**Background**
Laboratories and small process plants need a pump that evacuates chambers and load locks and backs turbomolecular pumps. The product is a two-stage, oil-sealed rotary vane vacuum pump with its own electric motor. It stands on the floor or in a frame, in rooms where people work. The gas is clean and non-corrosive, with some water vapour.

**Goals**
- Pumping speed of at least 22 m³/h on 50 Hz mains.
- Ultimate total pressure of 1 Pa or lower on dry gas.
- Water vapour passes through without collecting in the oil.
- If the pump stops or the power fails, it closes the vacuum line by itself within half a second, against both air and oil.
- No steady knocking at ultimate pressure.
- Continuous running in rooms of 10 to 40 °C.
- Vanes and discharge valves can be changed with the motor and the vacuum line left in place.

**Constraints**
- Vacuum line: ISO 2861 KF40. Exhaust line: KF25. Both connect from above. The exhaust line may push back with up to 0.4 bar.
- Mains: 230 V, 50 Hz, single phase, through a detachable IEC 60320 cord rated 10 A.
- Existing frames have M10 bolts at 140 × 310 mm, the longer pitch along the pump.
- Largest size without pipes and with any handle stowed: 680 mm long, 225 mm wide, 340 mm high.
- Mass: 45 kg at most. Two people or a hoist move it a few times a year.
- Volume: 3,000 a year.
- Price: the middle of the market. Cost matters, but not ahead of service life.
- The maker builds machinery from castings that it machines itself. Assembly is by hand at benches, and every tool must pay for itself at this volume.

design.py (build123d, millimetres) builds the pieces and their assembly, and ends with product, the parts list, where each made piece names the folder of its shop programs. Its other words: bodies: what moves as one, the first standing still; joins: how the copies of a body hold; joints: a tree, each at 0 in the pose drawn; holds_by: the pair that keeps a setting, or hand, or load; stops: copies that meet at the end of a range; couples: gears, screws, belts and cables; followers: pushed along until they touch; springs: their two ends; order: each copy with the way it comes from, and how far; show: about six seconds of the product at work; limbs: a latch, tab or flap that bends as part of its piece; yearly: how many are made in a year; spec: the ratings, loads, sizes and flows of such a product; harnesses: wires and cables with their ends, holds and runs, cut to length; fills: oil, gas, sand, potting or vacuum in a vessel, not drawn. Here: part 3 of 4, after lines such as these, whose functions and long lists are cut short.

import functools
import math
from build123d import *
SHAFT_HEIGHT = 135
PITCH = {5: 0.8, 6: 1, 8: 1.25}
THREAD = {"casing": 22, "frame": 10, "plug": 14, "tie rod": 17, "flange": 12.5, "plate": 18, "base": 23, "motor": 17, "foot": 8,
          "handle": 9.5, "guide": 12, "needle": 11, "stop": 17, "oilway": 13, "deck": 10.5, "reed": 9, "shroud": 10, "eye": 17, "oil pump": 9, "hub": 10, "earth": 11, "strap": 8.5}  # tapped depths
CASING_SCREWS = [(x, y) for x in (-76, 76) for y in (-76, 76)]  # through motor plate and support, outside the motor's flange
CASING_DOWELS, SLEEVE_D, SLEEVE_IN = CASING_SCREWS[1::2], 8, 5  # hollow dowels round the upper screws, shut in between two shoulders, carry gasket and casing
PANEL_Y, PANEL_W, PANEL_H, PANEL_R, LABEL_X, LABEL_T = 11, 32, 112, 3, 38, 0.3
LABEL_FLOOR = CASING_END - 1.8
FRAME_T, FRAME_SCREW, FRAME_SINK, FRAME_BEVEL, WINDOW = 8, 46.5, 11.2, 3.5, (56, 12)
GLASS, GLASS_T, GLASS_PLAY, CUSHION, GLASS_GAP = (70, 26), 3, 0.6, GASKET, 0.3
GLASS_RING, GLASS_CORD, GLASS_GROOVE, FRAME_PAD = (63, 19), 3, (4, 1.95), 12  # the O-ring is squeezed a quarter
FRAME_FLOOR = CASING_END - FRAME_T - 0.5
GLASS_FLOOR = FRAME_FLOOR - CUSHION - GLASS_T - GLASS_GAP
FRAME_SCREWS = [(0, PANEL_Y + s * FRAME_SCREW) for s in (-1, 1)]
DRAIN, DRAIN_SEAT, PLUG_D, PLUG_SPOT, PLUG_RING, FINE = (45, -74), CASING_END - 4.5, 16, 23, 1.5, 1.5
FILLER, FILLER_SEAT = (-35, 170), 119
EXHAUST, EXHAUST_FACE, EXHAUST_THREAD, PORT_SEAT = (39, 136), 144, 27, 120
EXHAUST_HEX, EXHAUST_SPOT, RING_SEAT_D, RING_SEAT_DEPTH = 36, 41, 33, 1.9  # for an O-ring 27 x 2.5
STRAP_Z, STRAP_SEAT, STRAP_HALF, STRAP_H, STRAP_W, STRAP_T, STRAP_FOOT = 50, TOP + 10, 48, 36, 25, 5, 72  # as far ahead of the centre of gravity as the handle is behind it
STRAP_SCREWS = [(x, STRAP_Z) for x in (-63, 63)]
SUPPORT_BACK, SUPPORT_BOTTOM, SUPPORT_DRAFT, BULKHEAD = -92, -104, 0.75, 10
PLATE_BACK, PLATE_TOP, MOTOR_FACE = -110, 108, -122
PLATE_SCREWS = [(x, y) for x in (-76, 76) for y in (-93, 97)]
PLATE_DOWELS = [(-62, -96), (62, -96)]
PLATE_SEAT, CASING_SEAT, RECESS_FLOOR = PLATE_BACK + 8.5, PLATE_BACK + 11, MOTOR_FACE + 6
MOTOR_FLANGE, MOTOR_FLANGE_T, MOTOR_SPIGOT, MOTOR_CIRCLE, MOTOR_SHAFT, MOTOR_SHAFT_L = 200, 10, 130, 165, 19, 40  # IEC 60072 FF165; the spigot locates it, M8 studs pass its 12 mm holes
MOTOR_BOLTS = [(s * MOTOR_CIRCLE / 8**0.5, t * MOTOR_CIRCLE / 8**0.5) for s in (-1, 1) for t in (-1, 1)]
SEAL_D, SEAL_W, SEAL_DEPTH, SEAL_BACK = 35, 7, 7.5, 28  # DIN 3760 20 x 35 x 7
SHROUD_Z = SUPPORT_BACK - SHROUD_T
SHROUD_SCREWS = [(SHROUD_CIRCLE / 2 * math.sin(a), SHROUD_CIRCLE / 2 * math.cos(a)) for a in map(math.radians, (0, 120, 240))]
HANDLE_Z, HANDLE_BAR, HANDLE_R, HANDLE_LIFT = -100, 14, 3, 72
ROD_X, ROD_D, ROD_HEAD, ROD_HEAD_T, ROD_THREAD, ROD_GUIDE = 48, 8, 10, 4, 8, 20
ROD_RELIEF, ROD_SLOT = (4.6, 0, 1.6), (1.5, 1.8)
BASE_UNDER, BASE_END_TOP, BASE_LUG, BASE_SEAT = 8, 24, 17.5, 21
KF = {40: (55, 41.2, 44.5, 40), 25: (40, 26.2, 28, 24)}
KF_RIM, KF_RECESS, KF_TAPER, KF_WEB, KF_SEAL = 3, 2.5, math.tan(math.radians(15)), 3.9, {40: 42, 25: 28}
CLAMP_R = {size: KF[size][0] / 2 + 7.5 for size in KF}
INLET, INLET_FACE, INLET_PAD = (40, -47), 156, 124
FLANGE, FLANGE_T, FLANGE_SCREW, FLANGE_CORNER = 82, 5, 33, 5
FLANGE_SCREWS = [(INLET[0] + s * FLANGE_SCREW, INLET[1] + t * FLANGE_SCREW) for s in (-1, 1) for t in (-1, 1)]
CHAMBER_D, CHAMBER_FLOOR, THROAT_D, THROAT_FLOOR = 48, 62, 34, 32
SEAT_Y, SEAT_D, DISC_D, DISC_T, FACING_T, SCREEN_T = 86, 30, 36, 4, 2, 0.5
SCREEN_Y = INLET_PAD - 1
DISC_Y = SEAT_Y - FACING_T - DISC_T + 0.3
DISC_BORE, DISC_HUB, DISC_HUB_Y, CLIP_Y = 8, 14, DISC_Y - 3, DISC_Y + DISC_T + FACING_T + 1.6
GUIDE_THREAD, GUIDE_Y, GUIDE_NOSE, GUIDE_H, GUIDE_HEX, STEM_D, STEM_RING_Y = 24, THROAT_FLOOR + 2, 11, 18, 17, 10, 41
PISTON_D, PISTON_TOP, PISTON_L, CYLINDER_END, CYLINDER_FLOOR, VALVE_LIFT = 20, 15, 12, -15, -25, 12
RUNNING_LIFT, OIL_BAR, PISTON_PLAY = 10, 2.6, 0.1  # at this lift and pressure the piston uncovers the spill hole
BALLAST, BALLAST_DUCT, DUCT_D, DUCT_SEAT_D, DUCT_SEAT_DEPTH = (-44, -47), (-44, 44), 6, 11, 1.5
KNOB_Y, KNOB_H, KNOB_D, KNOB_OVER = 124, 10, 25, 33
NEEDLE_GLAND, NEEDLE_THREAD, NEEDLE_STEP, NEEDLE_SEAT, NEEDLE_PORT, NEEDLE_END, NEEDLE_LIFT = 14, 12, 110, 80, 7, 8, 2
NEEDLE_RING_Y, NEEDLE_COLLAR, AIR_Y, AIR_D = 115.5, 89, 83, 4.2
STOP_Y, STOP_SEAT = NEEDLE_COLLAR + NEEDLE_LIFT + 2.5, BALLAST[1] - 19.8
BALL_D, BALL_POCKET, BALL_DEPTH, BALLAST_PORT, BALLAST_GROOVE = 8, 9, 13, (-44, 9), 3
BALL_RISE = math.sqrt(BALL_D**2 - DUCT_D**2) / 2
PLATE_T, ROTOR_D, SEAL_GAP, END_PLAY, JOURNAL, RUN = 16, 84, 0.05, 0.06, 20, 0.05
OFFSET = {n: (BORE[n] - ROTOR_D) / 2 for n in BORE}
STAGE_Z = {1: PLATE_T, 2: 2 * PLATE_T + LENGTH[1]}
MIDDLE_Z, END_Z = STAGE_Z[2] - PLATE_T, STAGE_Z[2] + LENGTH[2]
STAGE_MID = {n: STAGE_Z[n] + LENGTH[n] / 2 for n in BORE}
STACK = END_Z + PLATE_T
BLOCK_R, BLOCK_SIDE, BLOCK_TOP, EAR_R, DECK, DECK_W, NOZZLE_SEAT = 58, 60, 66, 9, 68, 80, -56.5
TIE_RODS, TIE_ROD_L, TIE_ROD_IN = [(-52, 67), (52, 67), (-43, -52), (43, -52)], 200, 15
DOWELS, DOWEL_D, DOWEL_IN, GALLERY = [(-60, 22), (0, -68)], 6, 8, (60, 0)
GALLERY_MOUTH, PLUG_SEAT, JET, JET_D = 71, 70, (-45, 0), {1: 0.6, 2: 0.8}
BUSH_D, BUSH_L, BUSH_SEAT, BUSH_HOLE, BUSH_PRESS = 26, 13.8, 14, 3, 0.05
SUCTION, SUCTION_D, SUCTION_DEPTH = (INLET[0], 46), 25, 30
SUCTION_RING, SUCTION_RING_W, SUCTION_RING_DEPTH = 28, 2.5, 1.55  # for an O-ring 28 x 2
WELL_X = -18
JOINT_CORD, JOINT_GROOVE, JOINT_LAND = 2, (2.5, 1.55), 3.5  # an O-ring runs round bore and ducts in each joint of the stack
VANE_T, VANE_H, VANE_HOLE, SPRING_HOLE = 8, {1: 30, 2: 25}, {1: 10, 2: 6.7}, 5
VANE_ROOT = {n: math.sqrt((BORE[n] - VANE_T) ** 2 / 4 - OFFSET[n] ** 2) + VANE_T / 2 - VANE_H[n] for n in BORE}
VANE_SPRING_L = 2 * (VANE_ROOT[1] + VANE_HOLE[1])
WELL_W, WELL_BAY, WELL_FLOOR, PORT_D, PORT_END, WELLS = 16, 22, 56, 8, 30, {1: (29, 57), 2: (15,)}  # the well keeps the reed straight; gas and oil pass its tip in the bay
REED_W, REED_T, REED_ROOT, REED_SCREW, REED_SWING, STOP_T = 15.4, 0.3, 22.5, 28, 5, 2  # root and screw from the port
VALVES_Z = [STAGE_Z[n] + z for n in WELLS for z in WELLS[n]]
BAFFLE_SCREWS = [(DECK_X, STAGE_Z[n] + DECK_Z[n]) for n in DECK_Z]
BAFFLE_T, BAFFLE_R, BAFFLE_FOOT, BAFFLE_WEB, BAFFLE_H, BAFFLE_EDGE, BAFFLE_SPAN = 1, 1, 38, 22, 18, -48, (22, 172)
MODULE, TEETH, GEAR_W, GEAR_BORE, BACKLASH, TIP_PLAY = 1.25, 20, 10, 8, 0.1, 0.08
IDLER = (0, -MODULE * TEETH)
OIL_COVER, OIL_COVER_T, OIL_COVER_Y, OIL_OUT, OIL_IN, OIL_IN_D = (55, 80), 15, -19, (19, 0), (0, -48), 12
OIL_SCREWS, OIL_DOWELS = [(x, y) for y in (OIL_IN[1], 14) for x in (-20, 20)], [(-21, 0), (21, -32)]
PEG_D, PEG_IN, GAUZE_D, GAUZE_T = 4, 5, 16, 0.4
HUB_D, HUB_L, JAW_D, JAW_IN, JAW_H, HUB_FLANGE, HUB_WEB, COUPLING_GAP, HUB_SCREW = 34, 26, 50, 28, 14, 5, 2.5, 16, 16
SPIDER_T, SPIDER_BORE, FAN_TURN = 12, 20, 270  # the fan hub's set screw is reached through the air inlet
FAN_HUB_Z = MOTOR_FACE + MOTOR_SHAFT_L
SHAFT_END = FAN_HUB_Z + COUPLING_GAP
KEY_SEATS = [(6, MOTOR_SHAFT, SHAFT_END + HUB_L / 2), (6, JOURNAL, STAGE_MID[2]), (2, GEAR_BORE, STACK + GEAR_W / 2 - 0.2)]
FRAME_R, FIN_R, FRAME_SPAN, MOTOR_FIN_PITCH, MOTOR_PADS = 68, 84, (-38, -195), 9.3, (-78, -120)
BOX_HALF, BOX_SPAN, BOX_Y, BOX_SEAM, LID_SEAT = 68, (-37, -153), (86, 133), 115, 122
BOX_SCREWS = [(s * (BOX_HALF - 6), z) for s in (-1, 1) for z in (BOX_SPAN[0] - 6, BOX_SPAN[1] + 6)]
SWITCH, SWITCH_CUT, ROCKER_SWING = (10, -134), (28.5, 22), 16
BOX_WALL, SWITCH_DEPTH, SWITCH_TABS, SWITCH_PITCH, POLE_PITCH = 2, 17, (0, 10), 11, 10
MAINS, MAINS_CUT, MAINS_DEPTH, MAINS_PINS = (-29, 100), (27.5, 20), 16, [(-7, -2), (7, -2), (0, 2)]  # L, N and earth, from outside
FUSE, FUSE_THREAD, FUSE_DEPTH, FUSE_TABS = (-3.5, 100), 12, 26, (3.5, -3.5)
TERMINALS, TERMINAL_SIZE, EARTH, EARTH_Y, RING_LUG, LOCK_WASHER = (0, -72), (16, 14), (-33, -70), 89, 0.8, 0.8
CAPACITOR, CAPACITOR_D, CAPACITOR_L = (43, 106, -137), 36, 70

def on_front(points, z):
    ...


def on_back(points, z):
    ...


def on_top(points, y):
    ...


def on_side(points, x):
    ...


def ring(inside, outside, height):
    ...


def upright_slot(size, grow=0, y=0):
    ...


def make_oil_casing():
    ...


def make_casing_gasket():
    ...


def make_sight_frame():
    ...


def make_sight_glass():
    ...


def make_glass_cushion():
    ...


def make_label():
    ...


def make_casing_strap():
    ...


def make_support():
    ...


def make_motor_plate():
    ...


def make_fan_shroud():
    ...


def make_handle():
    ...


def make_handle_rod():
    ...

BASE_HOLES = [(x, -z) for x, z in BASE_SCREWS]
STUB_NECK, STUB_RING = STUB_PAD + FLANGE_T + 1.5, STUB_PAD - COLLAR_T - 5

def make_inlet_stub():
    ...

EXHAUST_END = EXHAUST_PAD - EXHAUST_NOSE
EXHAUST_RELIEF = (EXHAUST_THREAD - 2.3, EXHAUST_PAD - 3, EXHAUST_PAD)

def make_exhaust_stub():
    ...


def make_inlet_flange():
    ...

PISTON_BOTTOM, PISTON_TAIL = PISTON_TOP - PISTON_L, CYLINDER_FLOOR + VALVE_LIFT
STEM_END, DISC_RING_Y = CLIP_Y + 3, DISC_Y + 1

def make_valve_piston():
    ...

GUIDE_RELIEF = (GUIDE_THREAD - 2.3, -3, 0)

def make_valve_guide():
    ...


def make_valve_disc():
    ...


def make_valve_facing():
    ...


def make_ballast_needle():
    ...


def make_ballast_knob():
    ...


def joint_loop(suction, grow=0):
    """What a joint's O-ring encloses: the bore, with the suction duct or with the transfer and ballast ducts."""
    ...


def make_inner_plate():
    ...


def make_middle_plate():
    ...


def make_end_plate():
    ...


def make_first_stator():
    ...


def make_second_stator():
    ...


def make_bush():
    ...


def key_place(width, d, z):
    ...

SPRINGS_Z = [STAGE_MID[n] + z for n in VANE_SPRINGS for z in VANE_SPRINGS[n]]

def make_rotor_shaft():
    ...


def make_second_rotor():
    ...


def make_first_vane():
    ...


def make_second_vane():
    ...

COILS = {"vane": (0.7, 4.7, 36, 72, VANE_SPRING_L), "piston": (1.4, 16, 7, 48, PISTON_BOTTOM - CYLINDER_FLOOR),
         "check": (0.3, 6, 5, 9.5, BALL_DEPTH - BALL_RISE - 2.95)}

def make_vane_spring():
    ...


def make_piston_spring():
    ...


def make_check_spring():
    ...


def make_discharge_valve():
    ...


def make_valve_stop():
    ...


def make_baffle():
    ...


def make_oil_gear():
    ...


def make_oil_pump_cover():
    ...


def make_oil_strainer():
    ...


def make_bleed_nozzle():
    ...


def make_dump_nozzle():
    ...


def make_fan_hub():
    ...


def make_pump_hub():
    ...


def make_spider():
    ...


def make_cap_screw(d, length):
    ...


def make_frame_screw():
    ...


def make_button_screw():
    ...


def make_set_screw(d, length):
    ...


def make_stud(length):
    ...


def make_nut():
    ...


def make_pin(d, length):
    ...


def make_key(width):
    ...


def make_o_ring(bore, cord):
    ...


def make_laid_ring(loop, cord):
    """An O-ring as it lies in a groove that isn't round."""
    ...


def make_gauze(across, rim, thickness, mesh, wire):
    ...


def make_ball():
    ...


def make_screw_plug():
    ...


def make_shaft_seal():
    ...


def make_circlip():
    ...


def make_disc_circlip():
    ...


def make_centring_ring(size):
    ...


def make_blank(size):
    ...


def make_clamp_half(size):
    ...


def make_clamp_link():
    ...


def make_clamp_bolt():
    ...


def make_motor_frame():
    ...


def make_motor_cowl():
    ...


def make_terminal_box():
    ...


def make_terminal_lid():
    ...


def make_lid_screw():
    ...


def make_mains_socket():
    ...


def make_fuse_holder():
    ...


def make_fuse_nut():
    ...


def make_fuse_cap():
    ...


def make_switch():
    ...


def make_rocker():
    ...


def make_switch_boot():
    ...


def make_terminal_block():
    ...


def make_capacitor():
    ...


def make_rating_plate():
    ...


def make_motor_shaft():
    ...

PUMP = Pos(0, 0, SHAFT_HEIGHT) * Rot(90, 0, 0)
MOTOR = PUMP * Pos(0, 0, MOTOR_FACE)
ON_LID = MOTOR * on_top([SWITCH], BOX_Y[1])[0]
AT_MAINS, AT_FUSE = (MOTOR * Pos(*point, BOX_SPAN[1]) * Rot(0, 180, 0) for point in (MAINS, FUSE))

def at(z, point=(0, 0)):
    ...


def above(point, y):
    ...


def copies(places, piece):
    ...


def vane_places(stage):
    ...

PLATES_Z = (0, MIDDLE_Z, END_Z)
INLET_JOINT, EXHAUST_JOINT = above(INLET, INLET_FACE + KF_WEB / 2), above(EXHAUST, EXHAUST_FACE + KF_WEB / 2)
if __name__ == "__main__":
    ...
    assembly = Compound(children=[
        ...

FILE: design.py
        *[place * make_cap_screw(8, 25) for place in on_back(BASE_HOLES, BASE_SEAT)],  # Base screw
        PUMP * make_support(),  # Support-1
        at(-SEAL_DEPTH) * make_shaft_seal(),  # Shaft seal-1
        at(-SUCTION_RING_DEPTH / 2, SUCTION) * make_o_ring(SUCTION_RING, 2),  # Suction O-ring-1
        at(-DUCT_SEAT_DEPTH / 2, BALLAST_DUCT) * make_o_ring(7, 2),  # Duct O-ring-1
        *copies(on_front(TIE_RODS, TIE_ROD_L - TIE_ROD_IN), make_stud(TIE_ROD_L)),  # Tie rod
        *copies(on_front(TIE_RODS, STACK) + on_back(MOTOR_BOLTS, MOTOR_FACE - MOTOR_FLANGE_T), make_nut()),  # Nut
        PUMP * make_inner_plate(),  # Inner plate-1
        at(STAGE_Z[1]) * make_first_stator(),  # First stator-1
        at(MIDDLE_Z) * make_middle_plate(),  # Middle plate-1
        at(STAGE_Z[2]) * make_second_stator(),  # Second stator-1
        at(END_Z) * make_end_plate(),  # End plate-1
        *copies([p for z in (2.5 - DOWEL_IN, MIDDLE_Z - DOWEL_IN, STAGE_Z[2] + DOWEL_IN + 0.5) for p in on_front(DOWELS, z)], make_pin(DOWEL_D, 32)),  # Dowel
        *copies([Pos(0, 0, z + PLATE_T - BUSH_SEAT + BUSH_L) * Rot(180, 0, 0) for z in PLATES_Z[:2]] + [Pos(0, 0, END_Z + BUSH_SEAT - BUSH_L)], make_bush()),  # Bush
        at(STAGE_Z[1] - JOINT_GROOVE[1] / 2) * make_laid_ring(joint_loop(True), JOINT_CORD),  # Inner O-ring-1
        *copies([Pos(0, 0, z + s * JOINT_GROOVE[1] / 2) for z, s in ((MIDDLE_Z, 1), (STAGE_Z[2], -1), (END_Z, 1))], make_laid_ring(joint_loop(False), JOINT_CORD)),  # Stage O-ring
        *copies(on_side([(0, z + PLATE_T / 2) for z in PLATES_Z[1:]], PLUG_SEAT) + on_side([(0, MIDDLE_Z + PLATE_T / 2)], NOZZLE_SEAT), make_button_screw()),  # Oilway plug
        *copies(on_side([(0, PLATE_T / 2)], PLUG_SEAT), make_dump_nozzle()),  # Dump nozzle
        PUMP * make_rotor_shaft(),  # Rotor shaft-1
        at(STAGE_MID[2]) * make_second_rotor(),  # Second rotor-1
        *copies([key_place(*seat) for seat in KEY_SEATS[:2]], make_key(6)),  # Key
        PUMP * key_place(*KEY_SEATS[2]) * make_key(2),  # Gear key-1
        *copies(vane_places(1), make_first_vane()),  # First vane
        *copies(vane_places(2), make_second_vane()),  # Second vane
        *copies([Pos(-VANE_SPRING_L / 2, 0, z) * Rot(0, 90, 0) for z in SPRINGS_Z], make_vane_spring()),  # Vane spring
        *copies([Pos(VANE_SPRING_L / 2, 0, z) * Rot(0, -90, 0) for z in SPRINGS_Z], make_pin(3, 55)),  # Guide pin
        at(MIDDLE_Z + BALL_RISE, BALLAST_DUCT) * make_ball(),  # Check ball-1
        at(MIDDLE_Z + BALL_DEPTH - COILS["check"][4], BALLAST_DUCT) * make_check_spring(),  # Check spring-1
        *copies(on_side([(BALLAST_DUCT[1], MIDDLE_Z + PLATE_T / 2)], NOZZLE_SEAT), make_bleed_nozzle()),  # Bleed nozzle
        *copies([Pos(0, 0, STACK + END_PLAY / 2), Pos(*IDLER, STACK + END_PLAY / 2) * Rot(0, 0, 180 / TEETH)], make_oil_gear()),  # Oil gear
        at(STACK - 10.2, IDLER) * make_pin(GEAR_BORE, 20),  # Idler pin-1
        *copies(on_front(OIL_DOWELS, STACK - PEG_IN), make_pin(PEG_D, 2 * PEG_IN)),  # Oil pump dowel
        at(STACK) * make_oil_pump_cover(),  # Oil pump cover-1
        at(STACK + OIL_COVER_T - GAUZE_T, OIL_IN) * make_gauze(GAUZE_D, 2, GAUZE_T, 0.4, 0.2),  # Oil gauze-1
        at(STACK + OIL_COVER_T, OIL_IN) * make_oil_strainer(),  # Oil strainer-1
        *copies(on_front(OIL_SCREWS[:2], STACK + OIL_COVER_T + SCREEN_T) + on_front(OIL_SCREWS[2:], STACK + OIL_COVER_T), make_cap_screw(5, 22)),  # Oil pump screw
        *copies(on_top([(WELL_X, z) for z in VALVES_Z], WELL_FLOOR), make_discharge_valve()),  # Discharge valve
        *copies(on_top([(WELL_X, z) for z in VALVES_Z], WELL_FLOOR + REED_T), make_valve_stop()),  # Valve stop
        *copies(on_top([(WELL_X + REED_SCREW, z) for z in VALVES_Z], WELL_FLOOR + REED_T + STOP_T), make_cap_screw(5, 10)),  # Valve screw
        above((0, 0), DECK) * make_baffle(),  # Baffle-1
        *copies(on_top(BAFFLE_SCREWS, DECK + BAFFLE_T), make_cap_screw(5, 10)),  # Baffle screw
        *copies(on_front(CASING_DOWELS, -SLEEVE_IN), ring(6.4, SLEEVE_D, 2 * SLEEVE_IN)),  # Casing dowel
        PUMP * make_casing_gasket(),  # Casing gasket-1
        PUMP * make_oil_casing(),  # Oil casing-1
        *copies(on_back(CASING_SCREWS, CASING_SEAT), make_cap_screw(6, 120)),  # Casing screw
        at(GLASS_FLOOR + (GLASS_GAP - GLASS_GROOVE[1]) / 2, (0, PANEL_Y)) * make_laid_ring(upright_slot(GLASS_RING, GLASS_GROOVE[0] - GLASS_CORD), GLASS_CORD),  # Glass seal-1
        at(FRAME_FLOOR - CUSHION, (0, PANEL_Y)) * make_glass_cushion(),  # Glass cushion-1
        at(GLASS_FLOOR + GLASS_GAP, (0, PANEL_Y)) * make_sight_glass(),  # Sight glass-1
        at(FRAME_FLOOR, (0, PANEL_Y)) * make_sight_frame(),  # Sight frame-1
        *copies(on_front(FRAME_SCREWS, FRAME_FLOOR + FRAME_T), make_frame_screw()),  # Frame screw
        *copies(on_front([(-LABEL_X, PANEL_Y), (LABEL_X, PANEL_Y)], LABEL_FLOOR), make_label()),  # Label
        at(STRAP_Z, (0, STRAP_SEAT)) * make_casing_strap(),  # Casing strap-1
        *copies(on_top(STRAP_SCREWS, STRAP_SEAT + STRAP_T), make_cap_screw(5, 12)),  # Strap screw
        *copies(on_front([DRAIN], DRAIN_SEAT) + on_top([FILLER], FILLER_SEAT), ring(16.2, 22, PLUG_RING)),  # Plug ring
        *copies(on_front([DRAIN], DRAIN_SEAT + PLUG_RING) + on_top([FILLER], FILLER_SEAT + PLUG_RING), make_screw_plug()),  # Oil plug
        above(EXHAUST, PORT_SEAT - RING_SEAT_DEPTH / 2) * make_o_ring(27, 2.5),  # Exhaust O-ring-1
        above(EXHAUST, EXHAUST_FACE) * make_exhaust_stub(),  # Exhaust stub-1
        EXHAUST_JOINT * make_centring_ring(25),  # Exhaust centring ring-1
        EXHAUST_JOINT * make_o_ring(KF_SEAL[25], 5),  # Exhaust centring seal-1
        EXHAUST_JOINT * Pos(0, 0, KF_WEB / 2) * make_blank(25),  # Exhaust blank-1
        *[EXHAUST_JOINT * Rot(a, 0, 0) * make_clamp_half(25) for a in (0, 180)],  # Exhaust clamp half
        EXHAUST_JOINT * Pos(CLAMP_R[25] + 3, 0) * make_clamp_link(),  # Exhaust clamp link-1
        EXHAUST_JOINT * Pos(-CLAMP_R[25] - 8, 0) * Rot(90, 0, 0) * make_clamp_bolt(),  # Exhaust clamp bolt-1
        above(INLET, CYLINDER_FLOOR) * make_piston_spring(),  # Piston spring-1
        above(INLET, 0) * make_valve_piston(),  # Valve piston-1
        above(INLET, STEM_RING_Y) * make_o_ring(7.5, 1.5),  # Stem O-ring-1
        above(INLET, THROAT_FLOOR) * ring(24.3, 29, GUIDE_Y - THROAT_FLOOR),  # Guide ring-1
        above(INLET, GUIDE_Y) * make_valve_guide(),  # Valve guide-1
        above(INLET, DISC_Y) * make_valve_disc(),  # Valve disc-1
        above(INLET, DISC_Y + DISC_T) * make_valve_facing(),  # Valve facing-1
        above(INLET, DISC_RING_Y) * make_o_ring(5.5, 1.5),  # Disc O-ring-1
        above(INLET, DISC_Y + DISC_T + FACING_T) * ring(8.4, 16, 1.6),  # Disc washer-1
        above(INLET, CLIP_Y) * make_disc_circlip(),  # Disc circlip-1
        above(INLET, INLET_FACE) * make_inlet_stub(),  # Inlet stub-1
        above(INLET, INLET_FACE + STUB_RING) * make_o_ring(44, 2.5),  # Inlet O-ring-1
        above(INLET, SCREEN_Y) * make_gauze(KF[40][3] - 0.5, 2.5, SCREEN_T, 0.8, 0.25),  # Inlet screen-1
        above(INLET, SCREEN_Y + SCREEN_T) * make_circlip(),  # Circlip-1
        above(INLET, INLET_PAD) * make_inlet_flange(),  # Inlet flange-1
        *copies(on_top(FLANGE_SCREWS, INLET_PAD + FLANGE_T), make_cap_screw(5, 16)),  # Flange screw
        INLET_JOINT * make_centring_ring(40),  # Inlet centring ring-1
        INLET_JOINT * make_o_ring(KF_SEAL[40], 5),  # Inlet centring seal-1
        INLET_JOINT * Pos(0, 0, KF_WEB / 2) * make_blank(40),  # Inlet blank-1
        *[INLET_JOINT * Rot(a, 0, 0) * make_clamp_half(40) for a in (0, 180)],  # Inlet clamp half
        INLET_JOINT * Pos(CLAMP_R[40] + 3, 0) * make_clamp_link(),  # Inlet clamp link-1
        INLET_JOINT * Pos(-CLAMP_R[40] - 8, 0) * Rot(90, 0, 45) * make_clamp_bolt(),  # Inlet clamp bolt-1
        above(BALLAST, 0) * make_ballast_needle(),  # Ballast needle-1
        above(BALLAST, NEEDLE_RING_Y) * make_o_ring(11, 2),  # Needle O-ring-1
        above(BALLAST, KNOB_Y) * Rot(0, 0, 45) * make_ballast_knob(),  # Ballast knob-1
        *copies(on_back([(BALLAST[0], STOP_Y)], STOP_SEAT), make_cap_screw(5, 16)),  # Stop screw
        at(SHAFT_END) * Rot(0, 180, 0) * make_pump_hub(),  # Pump hub-1
        at(FAN_HUB_Z + (COUPLING_GAP - SPIDER_T) / 2) * make_spider(),  # Spider-1
        at(FAN_HUB_Z) * Rot(0, 0, FAN_TURN) * make_fan_hub(),  # Fan hub-1
        *copies([Rot(0, 0, a) * on_side([(0, z)], MOTOR_SHAFT / 2 + 6)[0] for a, z in ((180, SHAFT_END + HUB_SCREW), (FAN_TURN, FAN_HUB_Z - HUB_SCREW))], make_set_screw(5, 6)),  # Hub screw
        PUMP * make_motor_plate(),  # Motor plate-1
        at(SHROUD_Z) * make_fan_shroud(),  # Fan shroud-1
        *copies(on_front(SHROUD_SCREWS, SUPPORT_BACK), make_cap_screw(5, 10)),  # Shroud screw
        *copies(on_front(PLATE_DOWELS, SUPPORT_BACK - DOWEL_IN), make_pin(DOWEL_D, 2 * DOWEL_IN)),  # Plate dowel
        *copies(on_back(PLATE_SCREWS, PLATE_SEAT), make_cap_screw(8, 25)),  # Plate screw
        at(HANDLE_Z, (0, PLATE_TOP)) * make_handle(),  # Handle-1
        *copies(on_top([(-ROD_X, HANDLE_Z), (ROD_X, HANDLE_Z)], PLATE_TOP), make_handle_rod()),  # Handle rod
        MOTOR * make_motor_frame(),  # Motor-1
        MOTOR * Rot(0, 0, FAN_TURN) * make_motor_shaft(),  # Motor shaft-1
        MOTOR * make_motor_cowl(),  # Motor cowl-1
        MOTOR * make_terminal_box(),  # Terminal box-1
        MOTOR * make_terminal_lid(),  # Terminal lid-1
        *[MOTOR * place * make_lid_screw() for place in on_top(BOX_SCREWS, LID_SEAT)],  # Lid screw
        MOTOR * on_top([TERMINALS], BOX_Y[0] + BOX_WALL)[0] * make_terminal_block(),  # Terminal block-1
        MOTOR * Pos(CAPACITOR) * make_capacitor(),  # Capacitor-1
        MOTOR * on_top([EARTH], EARTH_Y + RING_LUG)[0] * ring(5.3, 10, LOCK_WASHER),  # Earth lock washer-1
        MOTOR * on_top([EARTH], EARTH_Y + RING_LUG + LOCK_WASHER)[0] * make_cap_screw(5, 10),  # Earth screw-1
        AT_MAINS * make_mains_socket(),  # Mains socket-1
        AT_FUSE * make_fuse_holder(),  # Fuse holder-1
        AT_FUSE * make_fuse_nut(),  # Fuse nut-1
        AT_FUSE * Pos(0, 0, -17) * make_pin(5.2, 20),  # Fuse-1
        AT_FUSE * make_fuse_cap(),  # Fuse cap-1
        ON_LID * make_switch(),  # Switch-1
        ON_LID * make_rocker(),  # Rocker-1
        ON_LID * make_switch_boot(),  # Switch boot-1
        MOTOR * on_side([(0, -107)], FIN_R)[0] * make_rating_plate(),  # Rating plate-1
        *copies(on_back(MOTOR_BOLTS, MOTOR_FACE - 20), make_stud(35)),  # Motor stud
    ])


def spot(x, y, z):
    """A point in pump coordinates, as it lies over the floor."""
    return [x, -z, y + SHAFT_HEIGHT]


def made(material, finish, *names):
    return {name: {"folder": name.lower().replace(" ", "_"), "material": material, "finish": finish} for name in names}


def unit(name, **parts):
    return {part.replace("_", " "): dict(zip(("material", "finish", "grams"), data), bought=name) for part, data in parts.items()}


def each(name, last, first=1):
    return [f"{name}-{k}" for k in range(first, last + 1)]


def put(names, way=None, travel=40):
    return {"put": [names] if isinstance(names, str) else names, **({"from": way, "travel": travel} if way else {})}


def thread(male, d, pitch, start, end):
    return {"male": male, "d": d, "pitch": pitch, "from": start, "to": end}


FORE, AFT, OVER, UNDER, RIGHT, LEFT = [0, -1, 0], [0, 1, 0], [0, 0, 1], [0, 0, -1], [1, 0, 0], [-1, 0, 0]
PAINT, MOTOR_PAINT = "#d9d9da paint", "#26242b paint"
VANES = [(f"{name.lower()} {k}", f"{name}-{k}", n, side) for n, name in ((1, "First vane"), (2, "Second vane")) for k, side in ((1, 1), (2, -1))]
STATORS, PLATES = {1: "First stator-1", 2: "Second stator-1"}, ["Inner plate-1", "Middle plate-1", "End plate-1"]
REEDS = [(f"discharge valve {k}", f"Discharge valve-{k}", STATORS[1 if z < MIDDLE_Z else 2], spot(WELL_X + REED_ROOT, WELL_FLOOR + REED_T, z)) for k, z in enumerate(VALVES_Z, 1)]

PIECES = {
    **made("aluminium A380", PAINT, "Oil casing", "Base", "Motor plate"),
    **made("aluminium A380", "aluminium", "Fan hub", "Pump hub"),
    **made("aluminium A356", PAINT, "Support"),
    **made("mild steel S235", PAINT, "Sight frame"),
    **made("aluminium 5052-H32", "aluminium", "Fan shroud"),
    **made("aluminium 6061-T6", "aluminium", "Oil pump cover", "Bleed nozzle", "Dump nozzle", "Valve disc"),
    **made("cast iron", "cast iron", "Inner plate", "Middle plate", "End plate", "First stator", "Second stator"),
    **made("alloy steel 42CrMo4", "steel", "Rotor shaft", "Second rotor"),
    **made("phenolic laminate", "#6b4423 plastic", "First vane", "Second vane"),
    **made("phosphor bronze", "bronze", "Bush", "Valve guide"),
    **made("brass C360", "brass", "Ballast needle"),
    **made("sintered steel", "steel", "Oil gear"),
    **made("stainless steel 304", "stainless", "Inlet stub", "Exhaust stub", "Inlet flange", "Oil strainer"),
    **made("stainless steel 303", "stainless", "Valve piston"),
    **made("alloy steel 42CrMo4", "zinc steel", "Handle rod"),  # bar as sold, quenched and tempered to 30 HRC
    **made("spring steel", "steel", "Vane spring", "Piston spring", "Check spring"),
    **made("stainless spring steel 301", "stainless", "Discharge valve"),
    **made("steel DC01", "steel", "Valve stop", "Baffle"),
    **made("mild steel S235", "#45434b paint", "Handle", "Casing strap"),
    **made("aramid paper", "#3fb8a0 plastic", "Casing gasket", "Glass cushion"),
    **made("rubber FKM", "black rubber", "Valve facing"),
    **made("rubber NBR", "black rubber", "Spider"),
    **made("PA6-GF30", "black plastic", "Ballast knob"),
    **made("PET", "black plastic", "Label"),
    **made("borosilicate glass 3.3", "clear", "Sight glass"),
    **{name: {"bought": size} for name, size in {
        "Foot screw": "ISO4762 M5x10", "Base screw": "ISO4762 M8x25", "Plate screw": "ISO4762 M8x25", "Casing screw": "ISO4762 M6x120",
        "Baffle screw": "ISO4762 M5x10", "Valve screw": "ISO4762 M5x10", "Shroud screw": "ISO4762 M5x10", "Oil pump dowel": "ISO2338 4x10",
        "Oil pump screw": "ISO4762 M5x22", "Stop screw": "ISO4762 M5x16", "Motor stud": "ROD M8x35", "Hub screw": "ISO4026 M5x6",
        "Oilway plug": "ISO7380 M6x6", "Tie rod": "ROD M8x200", "Dowel": "ISO2338 6x32",
        "Plate dowel": "ISO2338 6x16", "Idler pin": "ISO2338 8x20", "Guide pin": "ISO2338 3x55", "Check ball": "BALL 8",
        "Lid screw": "TAPPING 3.5x16", "Earth screw": "ISO4762 M5x10", "Strap screw": "ISO4762 M5x12"}.items()},
    "Disc washer": {"bought": "ISO7089 M8", "material": "stainless steel 304", "finish": "stainless"},
    "Flange screw": {"bought": "ISO4762 M5x16", "finish": "blackened steel"},
    "Frame screw": {"bought": "ISO10642 M5x16", "finish": "blackened steel"},
    **{f"{name} O-ring": {"bought": f"ORING {size}", "material": "rubber FKM"} for name, size in {"Exhaust": "27x2.5", "Suction": "28x2", "Duct": "7x2", "Disc": "5.5x1.5", "Stem": "7.5x1.5", "Inlet": "44x2.5", "Needle": "11x2"}.items()},
    **unit("O-ring 45 x 3, FKM, laid in an oblong groove", Glass_seal=("rubber FKM", "black rubber", 1.9)),
    **unit("O-ring 117 x 2, FKM, laid in a pear-shaped groove", **{"Inner O-ring": ("rubber FKM", "black rubber", 2.2)}),
    **unit("O-ring 120 x 2, FKM, laid in a shaped groove", **{"Stage O-ring": ("rubber FKM", "black rubber", 2.3)}),
    **unit("rimmed filter disc 39.5, stainless wire gauze, 0.8 mesh", Inlet_screen=("stainless steel 304", "stainless", 2)),
    **unit("rimmed filter disc 16, stainless wire gauze, 0.4 mesh", Oil_gauze=("stainless steel 304", "stainless", 0.4)),
    **unit("hollow dowel 8 x 10, bore 6.4, steel", Casing_dowel=("steel C45", "bright steel", 1.4)),
    **unit("parallel key DIN6885 A 6 x 6 x 20, steel C45", Key=("steel C45", "bright steel", 5.3)),
    **unit("parallel key DIN6885 A 2 x 2 x 8, steel C45", Gear_key=("steel C45", "bright steel", 0.2)),
    **unit("rotary shaft seal 20 x 35 x 7, type A, FKM", Shaft_seal=("rubber FKM", "black rubber", 9)),
    **unit("screw plug DIN908 M16x1.5, steel, hexagon socket 8", Oil_plug=("mild steel S235", "nickel", 22)),
    **unit("flat sealing ring DIN 7603 16 x 22 x 1.5, copper, for M16", Plug_ring=("copper, annealed", "copper", 2.3)),
    **unit("flat sealing ring DIN 7603 24 x 29 x 2, copper, for M24", Guide_ring=("copper, annealed", "copper", 3.5)),
    **unit("serrated flange nut M8, class 8, zinc plated, DIN 6923", Nut=("steel, class 8", "zinc steel", 7.9)),  # on the motor they bite through the paint and earth the pump through the studs
    **unit("serrated lock washer DIN 6798 A 5.3", Earth_lock_washer=("zinc steel", "zinc steel", 0.3)),
    **unit("bore circlip DIN 472 40 x 1.75, groove 42.5 x 1.85", Circlip=("stainless spring steel 301", "stainless", 4.7)),
    **unit("shaft circlip DIN 471 8 x 0.8, groove 7.6 x 0.9", Disc_circlip=("stainless spring steel 301", "stainless", 0.2)),
    **unit("rubber foot 25 x 12, screw hole M5, 14 kg", Foot=("rubber", "black rubber", 5.2), Foot_washer=("zinc steel", "zinc steel", 0.8)),
    **unit("KF40 centring ring, stainless, with FKM O-ring 42 x 5", Inlet_centring_ring=("stainless steel 304", "stainless", 6), Inlet_centring_seal=("rubber FKM", "black rubber", 5.4)),
    **unit("KF25 centring ring, stainless, with FKM O-ring 28 x 5", Exhaust_centring_ring=("stainless steel 304", "stainless", 7), Exhaust_centring_seal=("rubber FKM", "black rubber", 3.8)),
    **unit("KF blank flange KF40, stainless", Inlet_blank=("stainless steel 304", "stainless", 60)),  # for transport; both are taken off for use
    **unit("KF blank flange KF25, stainless", Exhaust_blank=("stainless steel 304", "stainless", 33)),
    **unit("KF40 clamp, polished, with hinge link, swing bolt and wing nut", Inlet_clamp_half=("aluminium", "chrome", 42), Inlet_clamp_link=("zinc steel", "chrome", 6), Inlet_clamp_bolt=("zinc steel", "chrome", 20)),
    **unit("KF25 clamp, polished, with hinge link, swing bolt and wing nut", Exhaust_clamp_half=("aluminium", "chrome", 32), Exhaust_clamp_link=("zinc steel", "chrome", 6), Exhaust_clamp_bolt=("zinc steel", "chrome", 20)),
    **unit("single-phase induction motor B5 FF165, 230 V 750 W 6.5 A, 1450 rpm clockwise, with thermal cut-out, centrifugal switch, terminal box and 100 uF start capacitor",
           Motor=("aluminium", MOTOR_PAINT, 9500), Motor_shaft=("steel C45", "steel", 900), Motor_cowl=("mild steel", MOTOR_PAINT, 550),
           Terminal_box=("PA6-GF30 V0", "#26242b plastic", 85), Terminal_lid=("PA6-GF30 V0", "#26242b plastic", 68), Terminal_block=("PA6 V0", "white plastic", 20),
           Capacitor=("PP", "white plastic", 85), Rating_plate=("aluminium", "aluminium", 5)),
    **unit("two-pole rocker switch 250 V 20 A with splash boot, for a cut-out 28.5 x 22", Switch=("PA6 V0", "#d5d5da plastic", 12), Rocker=("PA6 V0", "#d5d5da plastic", 3.5), Switch_boot=("silicone", "clear", 2)),
    **unit("mains socket IEC 60320 C14, 250 V 10 A, snap-in for a cut-out 27.5 x 20", Mains_socket=("PA6 V0", "black plastic", 9)),

    **unit("panel fuse holder for 5 x 20, 250 V 10 A, touch-safe, M12 x 1, 4.8 mm tabs", Fuse_holder=("PA6 V0", "black plastic", 5), Fuse_nut=("PA6 V0", "black plastic", 0.4), Fuse_cap=("PA6 V0", "black plastic", 1.2)),
    **unit("cartridge fuse 5 x 20, slow, T 10 A H 250 V, IEC 60127", Fuse=("ceramic", "white plastic", 1.2)),
}
PIECES["Circlip"]["flexible"] = PIECES["Disc circlip"]["flexible"] = PIECES["Discharge valve"]["flexible"] = True
for name, threads in {
    "Nut": [thread(False, 8, PITCH[8], [0, 0, 0], [0, 0, 8])],
    "Fuse holder": [thread(True, FUSE_THREAD, 1, [0, 0, 0], [0, 0, -9]), thread(False, 8, 0.75, [0, 0, 3], [0, 0, -5])],
    "Fuse cap": [thread(True, 8, 0.75, [0, 0, 3], [0, 0, -3])],
    "Fuse nut": [thread(False, FUSE_THREAD, 1, [0, 0, -BOX_WALL], [0, 0, -BOX_WALL - 4])],
    "Oil plug": [thread(True, PLUG_D, FINE, [0, 0, -2.25], [0, 0, -12])],
    "Exhaust stub": [thread(True, EXHAUST_THREAD, FINE, [0, 0, EXHAUST_RELIEF[1]], [0, 0, EXHAUST_END])],
    "Oil casing": [thread(False, EXHAUST_THREAD, FINE, [EXHAUST[0], PORT_SEAT - RING_SEAT_DEPTH, EXHAUST[1]], [EXHAUST[0], PORT_SEAT - 9, EXHAUST[1]])],
    "Valve guide": [thread(True, GUIDE_THREAD, FINE, [0, 0, GUIDE_RELIEF[1]], [0, 0, -GUIDE_NOSE])],
    "Ballast needle": [thread(True, NEEDLE_THREAD, 1, [0, 0, NEEDLE_STEP], [0, 0, NEEDLE_STEP - 9])],
    "Support": [thread(False, GUIDE_THREAD, FINE, [INLET[0], THROAT_FLOOR, INLET[1]], [INLET[0], THROAT_FLOOR - THREAD["guide"], INLET[1]]),
                thread(False, NEEDLE_THREAD, 1, [BALLAST[0], NEEDLE_STEP, BALLAST[1]], [BALLAST[0], NEEDLE_STEP - THREAD["needle"], BALLAST[1]]),
                *[thread(False, 8, PITCH[8], [x, y, 0], [x, y, -THREAD["tie rod"]]) for x, y in TIE_RODS]],
    "Motor plate": [thread(False, 8, PITCH[8], [x, y, MOTOR_FACE], [x, y, MOTOR_FACE + THREAD["motor"] - 2]) for x, y in MOTOR_BOLTS],
    "Motor": [thread(False, 5, PITCH[5], [EARTH[0], EARTH_Y, EARTH[1]], [EARTH[0], EARTH_Y - THREAD["earth"], EARTH[1]])],
    "Handle rod": [thread(True, 6, 1, [0, 0, ROD_RELIEF[2]], [0, 0, ROD_THREAD])],
    "Handle": [thread(False, 6, 1, [x, 0, 0], [x, THREAD["handle"], 0]) for x in (-ROD_X, ROD_X)],
}.items():
    PIECES[name]["threads"] = threads


def plate_group(k, bush_from, *fittings):
    return {"group": f"plate {k + 1}", "steps": [put(PLATES[k]), put(f"Bush-{k + 1}", bush_from), put(each("Dowel", 2 * k + 2, 2 * k + 1), AFT), *fittings]}


def blank_off(name):
    return [put([f"{name} centring ring-1", f"{name} centring seal-1"], OVER), put(f"{name} blank-1", OVER),
            put(f"{name} clamp half-1", AFT), put(f"{name} clamp half-2", FORE), put(f"{name} clamp link-1", RIGHT), put(f"{name} clamp bolt-1", LEFT)]


def in_box(x, y, z):
    return spot(x, y, z + MOTOR_FACE)


def terminal(copy, by, place, out, row=None, pitch=POLE_PITCH):
    return {"on": copy, "by": by, "at": in_box(*place), "out": out, **({"row": row, "pitch": pitch} if row else {})}


def leads(name, start, end, length, via, *wires):
    return {"name": name, "after": "Fuse cap-1", "ends": {"a": start, "b": end}, "runs": [["a", length, *[in_box(*point) for point in via], "b"]],
            "wires": [[net, f"a.{k}", f"b.{k}", f"1 mm2 {colour} 600 V", amps] for k, (net, colour, amps) in enumerate(wires, 1)]}


SWITCH_TAB, POLE_Y, AMPS = BOX_Y[1] - SWITCH_DEPTH - 2, BOX_Y[0] + BOX_WALL + TERMINAL_SIZE[1] / 2, 6.5
MAINS_L, MAINS_N, MAINS_PE = (terminal("Mains socket-1", "spade 6.3", (MAINS[0] - x, MAINS[1] + y, BOX_SPAN[1] + MAINS_DEPTH + 4), FORE) for x, y in MAINS_PINS)
FUSE_IN, FUSE_OUT = (terminal("Fuse holder-1", "spade 4.8", (FUSE[0] - x, FUSE[1], BOX_SPAN[1] + FUSE_DEPTH + 4), FORE) for x in FUSE_TABS)
SWITCH_L, SWITCH_N = (terminal("Switch-1", "spade 6.3", (SWITCH[0] + SWITCH_TABS[0], SWITCH_TAB, SWITCH[1] + s * SWITCH_PITCH / 2), UNDER) for s in (1, -1))
SWITCH_OUT = terminal("Switch-1", "spade 6.3", (SWITCH[0] + SWITCH_TABS[1], SWITCH_TAB, SWITCH[1]), UNDER, AFT, SWITCH_PITCH)
HARNESSES = [
    leads("Live", MAINS_L, FUSE_IN, 55, [(-15, 100, -97)], ("L", "brown", AMPS)),
    leads("Fused live", FUSE_OUT, SWITCH_L, 85, [(-4, 110, -90), (2, 120, -101), (7, 106, -113)], ("L1", "brown", AMPS)),
    leads("Neutral", MAINS_N, SWITCH_N, 105, [(-27, 91, -98), (-15, 90, -112), (-8, 90, -132)], ("N", "blue", AMPS)),
    leads("Motor feed", SWITCH_OUT, terminal("Terminal block-1", "ferrule", (TERMINALS[0] + POLE_PITCH, POLE_Y, TERMINALS[1] - TERMINAL_SIZE[0] / 2), AFT, RIGHT), 90, [(16, 116, -106)], ("U1", "brown", AMPS), ("U2", "blue", AMPS)),
    leads("Capacitor", terminal("Capacitor-1", "lead", (*CAPACITOR[:2], CAPACITOR[2] + CAPACITOR_L), FORE, LEFT),  # current only while starting
          terminal("Terminal block-1", "ferrule", (TERMINALS[0], POLE_Y, TERMINALS[1] + TERMINAL_SIZE[0] / 2), FORE, RIGHT), 65, [], ("Z1", "black", 0), ("U1", "black", 0)),
    leads("Earth", MAINS_PE, terminal("Motor-1", "ring M5", (EARTH[0], EARTH_Y, EARTH[1]), AFT, OVER), 70, [(-36, 112, -100)], ("PE", "green-yellow", 0)),
]
LOCKED = {  # screws and what they are locked in
    "Support-1": [*each("Base screw", 4), *each("Plate screw", 4), *each("Flange screw", 4), "Stop screw-1"], "Base-1": each("Foot screw", 4), "Oil casing-1": [*each("Frame screw", 2), *each("Strap screw", 2)],
    "Inner plate-1": ["Dump nozzle-1"], "Middle plate-1": ["Oilway plug-1", "Oilway plug-3", "Bleed nozzle-1"], "End plate-1": ["Oilway plug-2", *each("Oil pump screw", 4)], "Motor plate-1": each("Shroud screw", 3),
    "First stator-1": [*each("Valve screw", 2), "Baffle screw-1"], "Second stator-1": ["Valve screw-3", "Baffle screw-2"], "Pump hub-1": ["Hub screw-1"], "Fan hub-1": ["Hub screw-2"], "Handle-1": each("Handle rod", 2),
}

product = {
    "name": "Two-stage rotary vane vacuum pump",
    "yearly": 3000,
    "pieces": PIECES,
    "bodies": {
        "frame": ["Base-1", "Support-1"],
        "shaft": ["Rotor shaft-1", "Second rotor-1", *each("Key", 2), "Gear key-1", "Oil gear-1", "Pump hub-1", "Spider-1", "Fan hub-1", *each("Hub screw", 2), "Motor shaft-1", *each("Vane spring", 3)],  # second rotor and gear float endways on their keys, and the spider gives
        **{body: [copy] for body, copy, _, _ in VANES},
        "first vane 1": ["First vane-1", *each("Guide pin", 2)],  # the guide pins float in their springs, shut in between two vanes
        "second vane 1": ["Second vane-1", "Guide pin-3"],
        "idler": ["Oil gear-2"],
        "switch": ["Rocker-1"],
        "inlet valve": ["Valve piston-1", "Stem O-ring-1", "Disc O-ring-1", "Valve disc-1", "Valve facing-1", "Disc washer-1", "Disc circlip-1"],
        "ballast": ["Ballast needle-1", "Needle O-ring-1", "Ballast knob-1"],
        "check ball": ["Check ball-1"],
        "handle": ["Handle-1", *each("Handle rod", 2)],
    },
    "joins": [
        *[[f"Bush-{k + 1}", PLATES[k], "press"] for k in range(3)],
        *[[f"Dowel-{k + 1}", PLATES[k // 2], "press"] for k in range(6)],  # dowels and idler pin are m6, driven into H7 holes and captive between blind ends
        *[[name, "Support-1", "press"] for name in ["Shaft seal-1", *each("Plate dowel", 2), *each("Casing dowel", 2)]],
        *[[name, "Oil casing-1", "glue"] for name in each("Label", 2)],
        *[[screw, piece, "glue"] for piece, screws in LOCKED.items() for screw in screws],  # removable thread locker; the threads do the holding
        *[[name, "End plate-1", "press"] for name in ["Idler pin-1", *each("Oil pump dowel", 2)]], ["Ballast knob-1", "Ballast needle-1", "press"],
        ["Mains socket-1", "Terminal box-1", "snap"], ["Switch-1", "Terminal lid-1", "snap"],
        ["Inlet flange-1", "Inlet stub-1", "weld"],  # outside the vacuum
        *[[half, f"{name} stub-1", "clamp"] for name in ("Inlet", "Exhaust") for half in each(f"{name} clamp half", 2)],
    ],
    "joints": [
        {"name": "shaft", "type": "hinge", "on": "frame", "moves": "shaft", "at": spot(0, 0, 0), "axis": AFT},
        {"name": "switch", "type": "hinge", "on": "frame", "moves": "switch", "at": in_box(SWITCH[0], BOX_Y[1], SWITCH[1]), "axis": AFT, "range": [0, ROCKER_SWING]},
        {"name": "idler", "type": "hinge", "on": "frame", "moves": "idler", "at": spot(*IDLER, STACK), "axis": AFT},
        *[{"name": body, "type": "slide", "on": "shaft", "moves": body, "at": spot(side * VANE_ROOT[n], 0, STAGE_MID[n]), "axis": [side, 0, 0],
           "range": [ROTOR_D / 2 + lift - VANE_ROOT[n] - VANE_H[n] for lift in (0, 2 * OFFSET[n])]} for body, _, n, side in VANES],
        {"name": "inlet valve", "type": "slide", "on": "frame", "moves": "inlet valve", "at": spot(INLET[0], GUIDE_Y, INLET[1]), "axis": UNDER, "range": [0, VALVE_LIFT]},
        {"name": "check ball", "type": "slide", "on": "frame", "moves": "check ball", "at": spot(*BALLAST_DUCT, MIDDLE_Z + BALL_RISE), "axis": FORE, "range": [0, 2], "holds_by": "load"},
        {"name": "ballast", "type": "screw", "on": "frame", "moves": "ballast", "at": spot(BALLAST[0], NEEDLE_STEP, BALLAST[1]), "axis": OVER, "pitch": 1, "range": [0, 360 * NEEDLE_LIFT], "holds_by": ["Needle O-ring-1", "Support-1"]},
        {"name": "handle", "type": "slide", "on": "frame", "moves": "handle", "at": spot(0, PLATE_TOP, HANDLE_Z), "axis": OVER, "range": [0, HANDLE_LIFT], "holds_by": "hand"},
    ],
    "limbs": [{"name": name, "of": copy, "box": [[-REED_W, -REED_W, -1], [REED_ROOT, REED_W, 1]], "at": root, "axis": AFT, "range": [0, REED_SWING]} for name, copy, _, root in REEDS],
    "stops": [
        *[{"joint": name, "at": swing, "between": [name, other]} for k, (name, _, seat, _) in enumerate(REEDS, 1) for swing, other in ((0, seat), (REED_SWING, f"Valve stop-{k}"))],
        {"joint": "inlet valve", "at": 0, "between": ["Valve facing-1", "Inlet stub-1"]},
        {"joint": "inlet valve", "at": VALVE_LIFT, "between": ["Valve piston-1", "Support-1"]},
        {"joint": "check ball", "at": 0, "between": ["Check ball-1", "First stator-1"]},
        {"joint": "ballast", "at": 0, "between": ["Ballast needle-1", "Support-1"]},
        {"joint": "ballast", "at": 360 * NEEDLE_LIFT, "between": ["Ballast needle-1", "Stop screw-1"]},
        {"joint": "handle", "at": 0, "between": ["Handle-1", "Motor plate-1"]},
        {"joint": "handle", "at": HANDLE_LIFT, "between": ["Handle rod-1", "Motor plate-1"]},
    ],
    "couples": [{"follows": "idler", "drive": "shaft", "ratio": -1, "between": ["Oil gear-2", "Oil gear-1"]}],
    "followers": [{"joint": body, "between": [copy, STATORS[n]], "toward": 1} for body, copy, n, _ in VANES],
    "springs": [
        *[{"copy": f"Vane spring-{k}", "from": [f"{name} vane 2", spot(-VANE_SPRING_L / 2, 0, z)], "to": [f"{name} vane 1", spot(VANE_SPRING_L / 2, 0, z)]} for k, name, z in zip((1, 2, 3), ("first", "first", "second"), SPRINGS_Z)],
        {"copy": "Piston spring-1", "from": ["frame", spot(INLET[0], CYLINDER_FLOOR, INLET[1])], "to": ["inlet valve", spot(INLET[0], PISTON_BOTTOM, INLET[1])]},
        {"copy": "Check spring-1", "from": ["check ball", spot(*BALLAST_DUCT, MIDDLE_Z + BALL_DEPTH - COILS["check"][4])], "to": ["frame", spot(*BALLAST_DUCT, MIDDLE_Z + BALL_DEPTH)]},
    ],
    "harnesses": HARNESSES,
    "order": [
        put("Support-1"), put(["Shaft seal-1", "Suction O-ring-1", "Duct O-ring-1", *each("Tie rod", 4), *each("Casing dowel", 2)], FORE), put(each("Plate dowel", 2), AFT),
        plate_group(0, FORE, put("Dump nozzle-1", RIGHT), put("Inner O-ring-1", FORE)), put("@plate 1", FORE, 220),
        {"group": "rotor", "steps": [put("Rotor shaft-1"), put(each("Vane spring", 2), RIGHT, 80), put(each("Guide pin", 2), RIGHT, 80), put("First vane-1", RIGHT), put("First vane-2", LEFT)]},
        put("@rotor", FORE, 280), put("First stator-1", FORE, 200),
        plate_group(1, FORE, put("Oilway plug-1", RIGHT), put(["Bleed nozzle-1", "Oilway plug-3"], LEFT), put("Check spring-1", AFT), put("Check ball-1", AFT), put("Stage O-ring-1", AFT), put("Stage O-ring-2", FORE)),
        put("@plate 2", FORE, 100),
        put("Key-2", OVER), put("Second rotor-1", FORE, 80), put("Vane spring-3", RIGHT, 80), put("Guide pin-3", RIGHT, 80), put("Second vane-1", RIGHT), put("Second vane-2", LEFT), put("Second stator-1", FORE, 80),
        plate_group(2, AFT, put("Oilway plug-2", RIGHT), put(["Idler pin-1", *each("Oil pump dowel", 2)], FORE), put("Stage O-ring-3", AFT)), put("@plate 3", FORE, 60), put(each("Nut", 4), FORE),
        put("Gear key-1", OVER), put("Oil gear-1", FORE), put("Oil gear-2", FORE), put("Oil pump cover-1", FORE), put("Oil gauze-1", FORE), put("Oil strainer-1", FORE), put(each("Oil pump screw", 4), FORE),
        *[put(each(name, 3), OVER) for name in ("Discharge valve", "Valve stop", "Valve screw")], put("Baffle-1", OVER), put(each("Baffle screw", 2), OVER),
        put("Piston spring-1", OVER, 160), {"group": "piston", "steps": [put("Valve piston-1"), put("Stem O-ring-1", OVER, 60), put("Disc O-ring-1", OVER)]}, put("@piston", OVER, 150),
        *[put(name, OVER, 110) for name in ("Guide ring-1", "Valve guide-1", "Valve disc-1", "Valve facing-1", "Disc washer-1", "Disc circlip-1")],
        {"group": "inlet", "steps": [put("Inlet stub-1"), put("Inlet flange-1", OVER), put("Inlet O-ring-1", UNDER), put("Inlet screen-1", OVER), put("Circlip-1", OVER)]},
        put("@inlet", OVER, 50), put(each("Flange screw", 4), OVER),
        {"group": "needle", "steps": [put("Ballast needle-1"), put("Needle O-ring-1", OVER), put("Ballast knob-1", OVER)]}, put("@needle", OVER, 60), put("Stop screw-1", AFT, 50),
        {"put": ["Key-1"], "path": [[0, 0, 5], [0, 80, 0]]}, put("Pump hub-1", AFT, 60), {"put": ["Hub screw-1"], "path": [[-20, 0, 0], [0, 80, 0]]}, put("Spider-1", AFT),
        put("Base-1", UNDER), put(each("Base screw", 4), UNDER), put(each("Foot", 4) + each("Foot washer", 4), UNDER), put(each("Foot screw", 4), UNDER),
        {"group": "drive", "steps": [
            put("Motor plate-1"), put("Handle-1", OVER), put(each("Handle rod", 2), UNDER, 30), put("Fan shroud-1", FORE), put(each("Shroud screw", 3), FORE), put(each("Motor stud", 4), AFT),
            put(["Motor-1", "Motor shaft-1", "Motor cowl-1", "Terminal box-1", "Terminal block-1", "Capacitor-1", "Rating plate-1"], AFT, 80),
            *[{"put": [f"Nut-{k}"], "path": [[0, 10.5, 0], [x, 0, 0]]} for k, (x, _) in enumerate(MOTOR_BOLTS, 5)], put("Fan hub-1", FORE), put("Hub screw-2", UNDER, 110)]},
        put("@drive", AFT, 80), put(each("Plate screw", 4), AFT),
        {"group": "casing", "steps": [
            put("Oil casing-1"), put("Glass seal-1", FORE), put("Sight glass-1", FORE), put("Glass cushion-1", FORE), put("Sight frame-1", FORE), put(each("Frame screw", 2), FORE), put(each("Label", 2), FORE),
            put("Plug ring-1", FORE), put("Oil plug-1", FORE), put(["Plug ring-2", "Exhaust O-ring-1"], OVER), put("Oil plug-2", OVER), put("Exhaust stub-1", OVER),
            put("Casing strap-1", OVER), put(each("Strap screw", 2), OVER)]},
        put("Casing gasket-1", FORE, 220), put("@casing", FORE, 220), put(each("Casing screw", 4), AFT, 140),
        put("Mains socket-1", AFT), put("Fuse holder-1", AFT), put("Fuse nut-1", FORE), put("Fuse-1", AFT), put("Fuse cap-1", AFT), put("Earth lock washer-1", OVER), put("Earth screw-1", OVER),
        {"group": "lid", "steps": [put("Terminal lid-1"), put(["Switch-1", "Rocker-1", "Switch boot-1"], OVER)]}, put("@lid", OVER), put(each("Lid screw", 4), OVER),
        *blank_off("Inlet"), *blank_off("Exhaust"),
    ],
    "show": [
        {"move": {"handle": HANDLE_LIFT}, "seconds": 0.6}, {"move": {"handle": 0}, "seconds": 0.4}, {"move": {"switch": ROCKER_SWING}, "seconds": 0.3},
        {"move": {"shaft": 360, "inlet valve": RUNNING_LIFT, **{name: REED_SWING for name, *_ in REEDS}}, "seconds": 1.2, "steady": True},
        {"move": {"shaft": 1080, "ballast": 360 * NEEDLE_LIFT, "check ball": 2, "discharge valve 1": 0, "discharge valve 2": 0}, "seconds": 2.4, "steady": True},
        {"move": {"switch": 0, "shaft": 1440, "ballast": 0, "check ball": 0, "discharge valve 3": 0, "inlet valve": 0}, "seconds": 1.4},
    ],
    "fills": [{"in": "Oil casing-1", "of": "mineral oil", "litres": 1.5}],
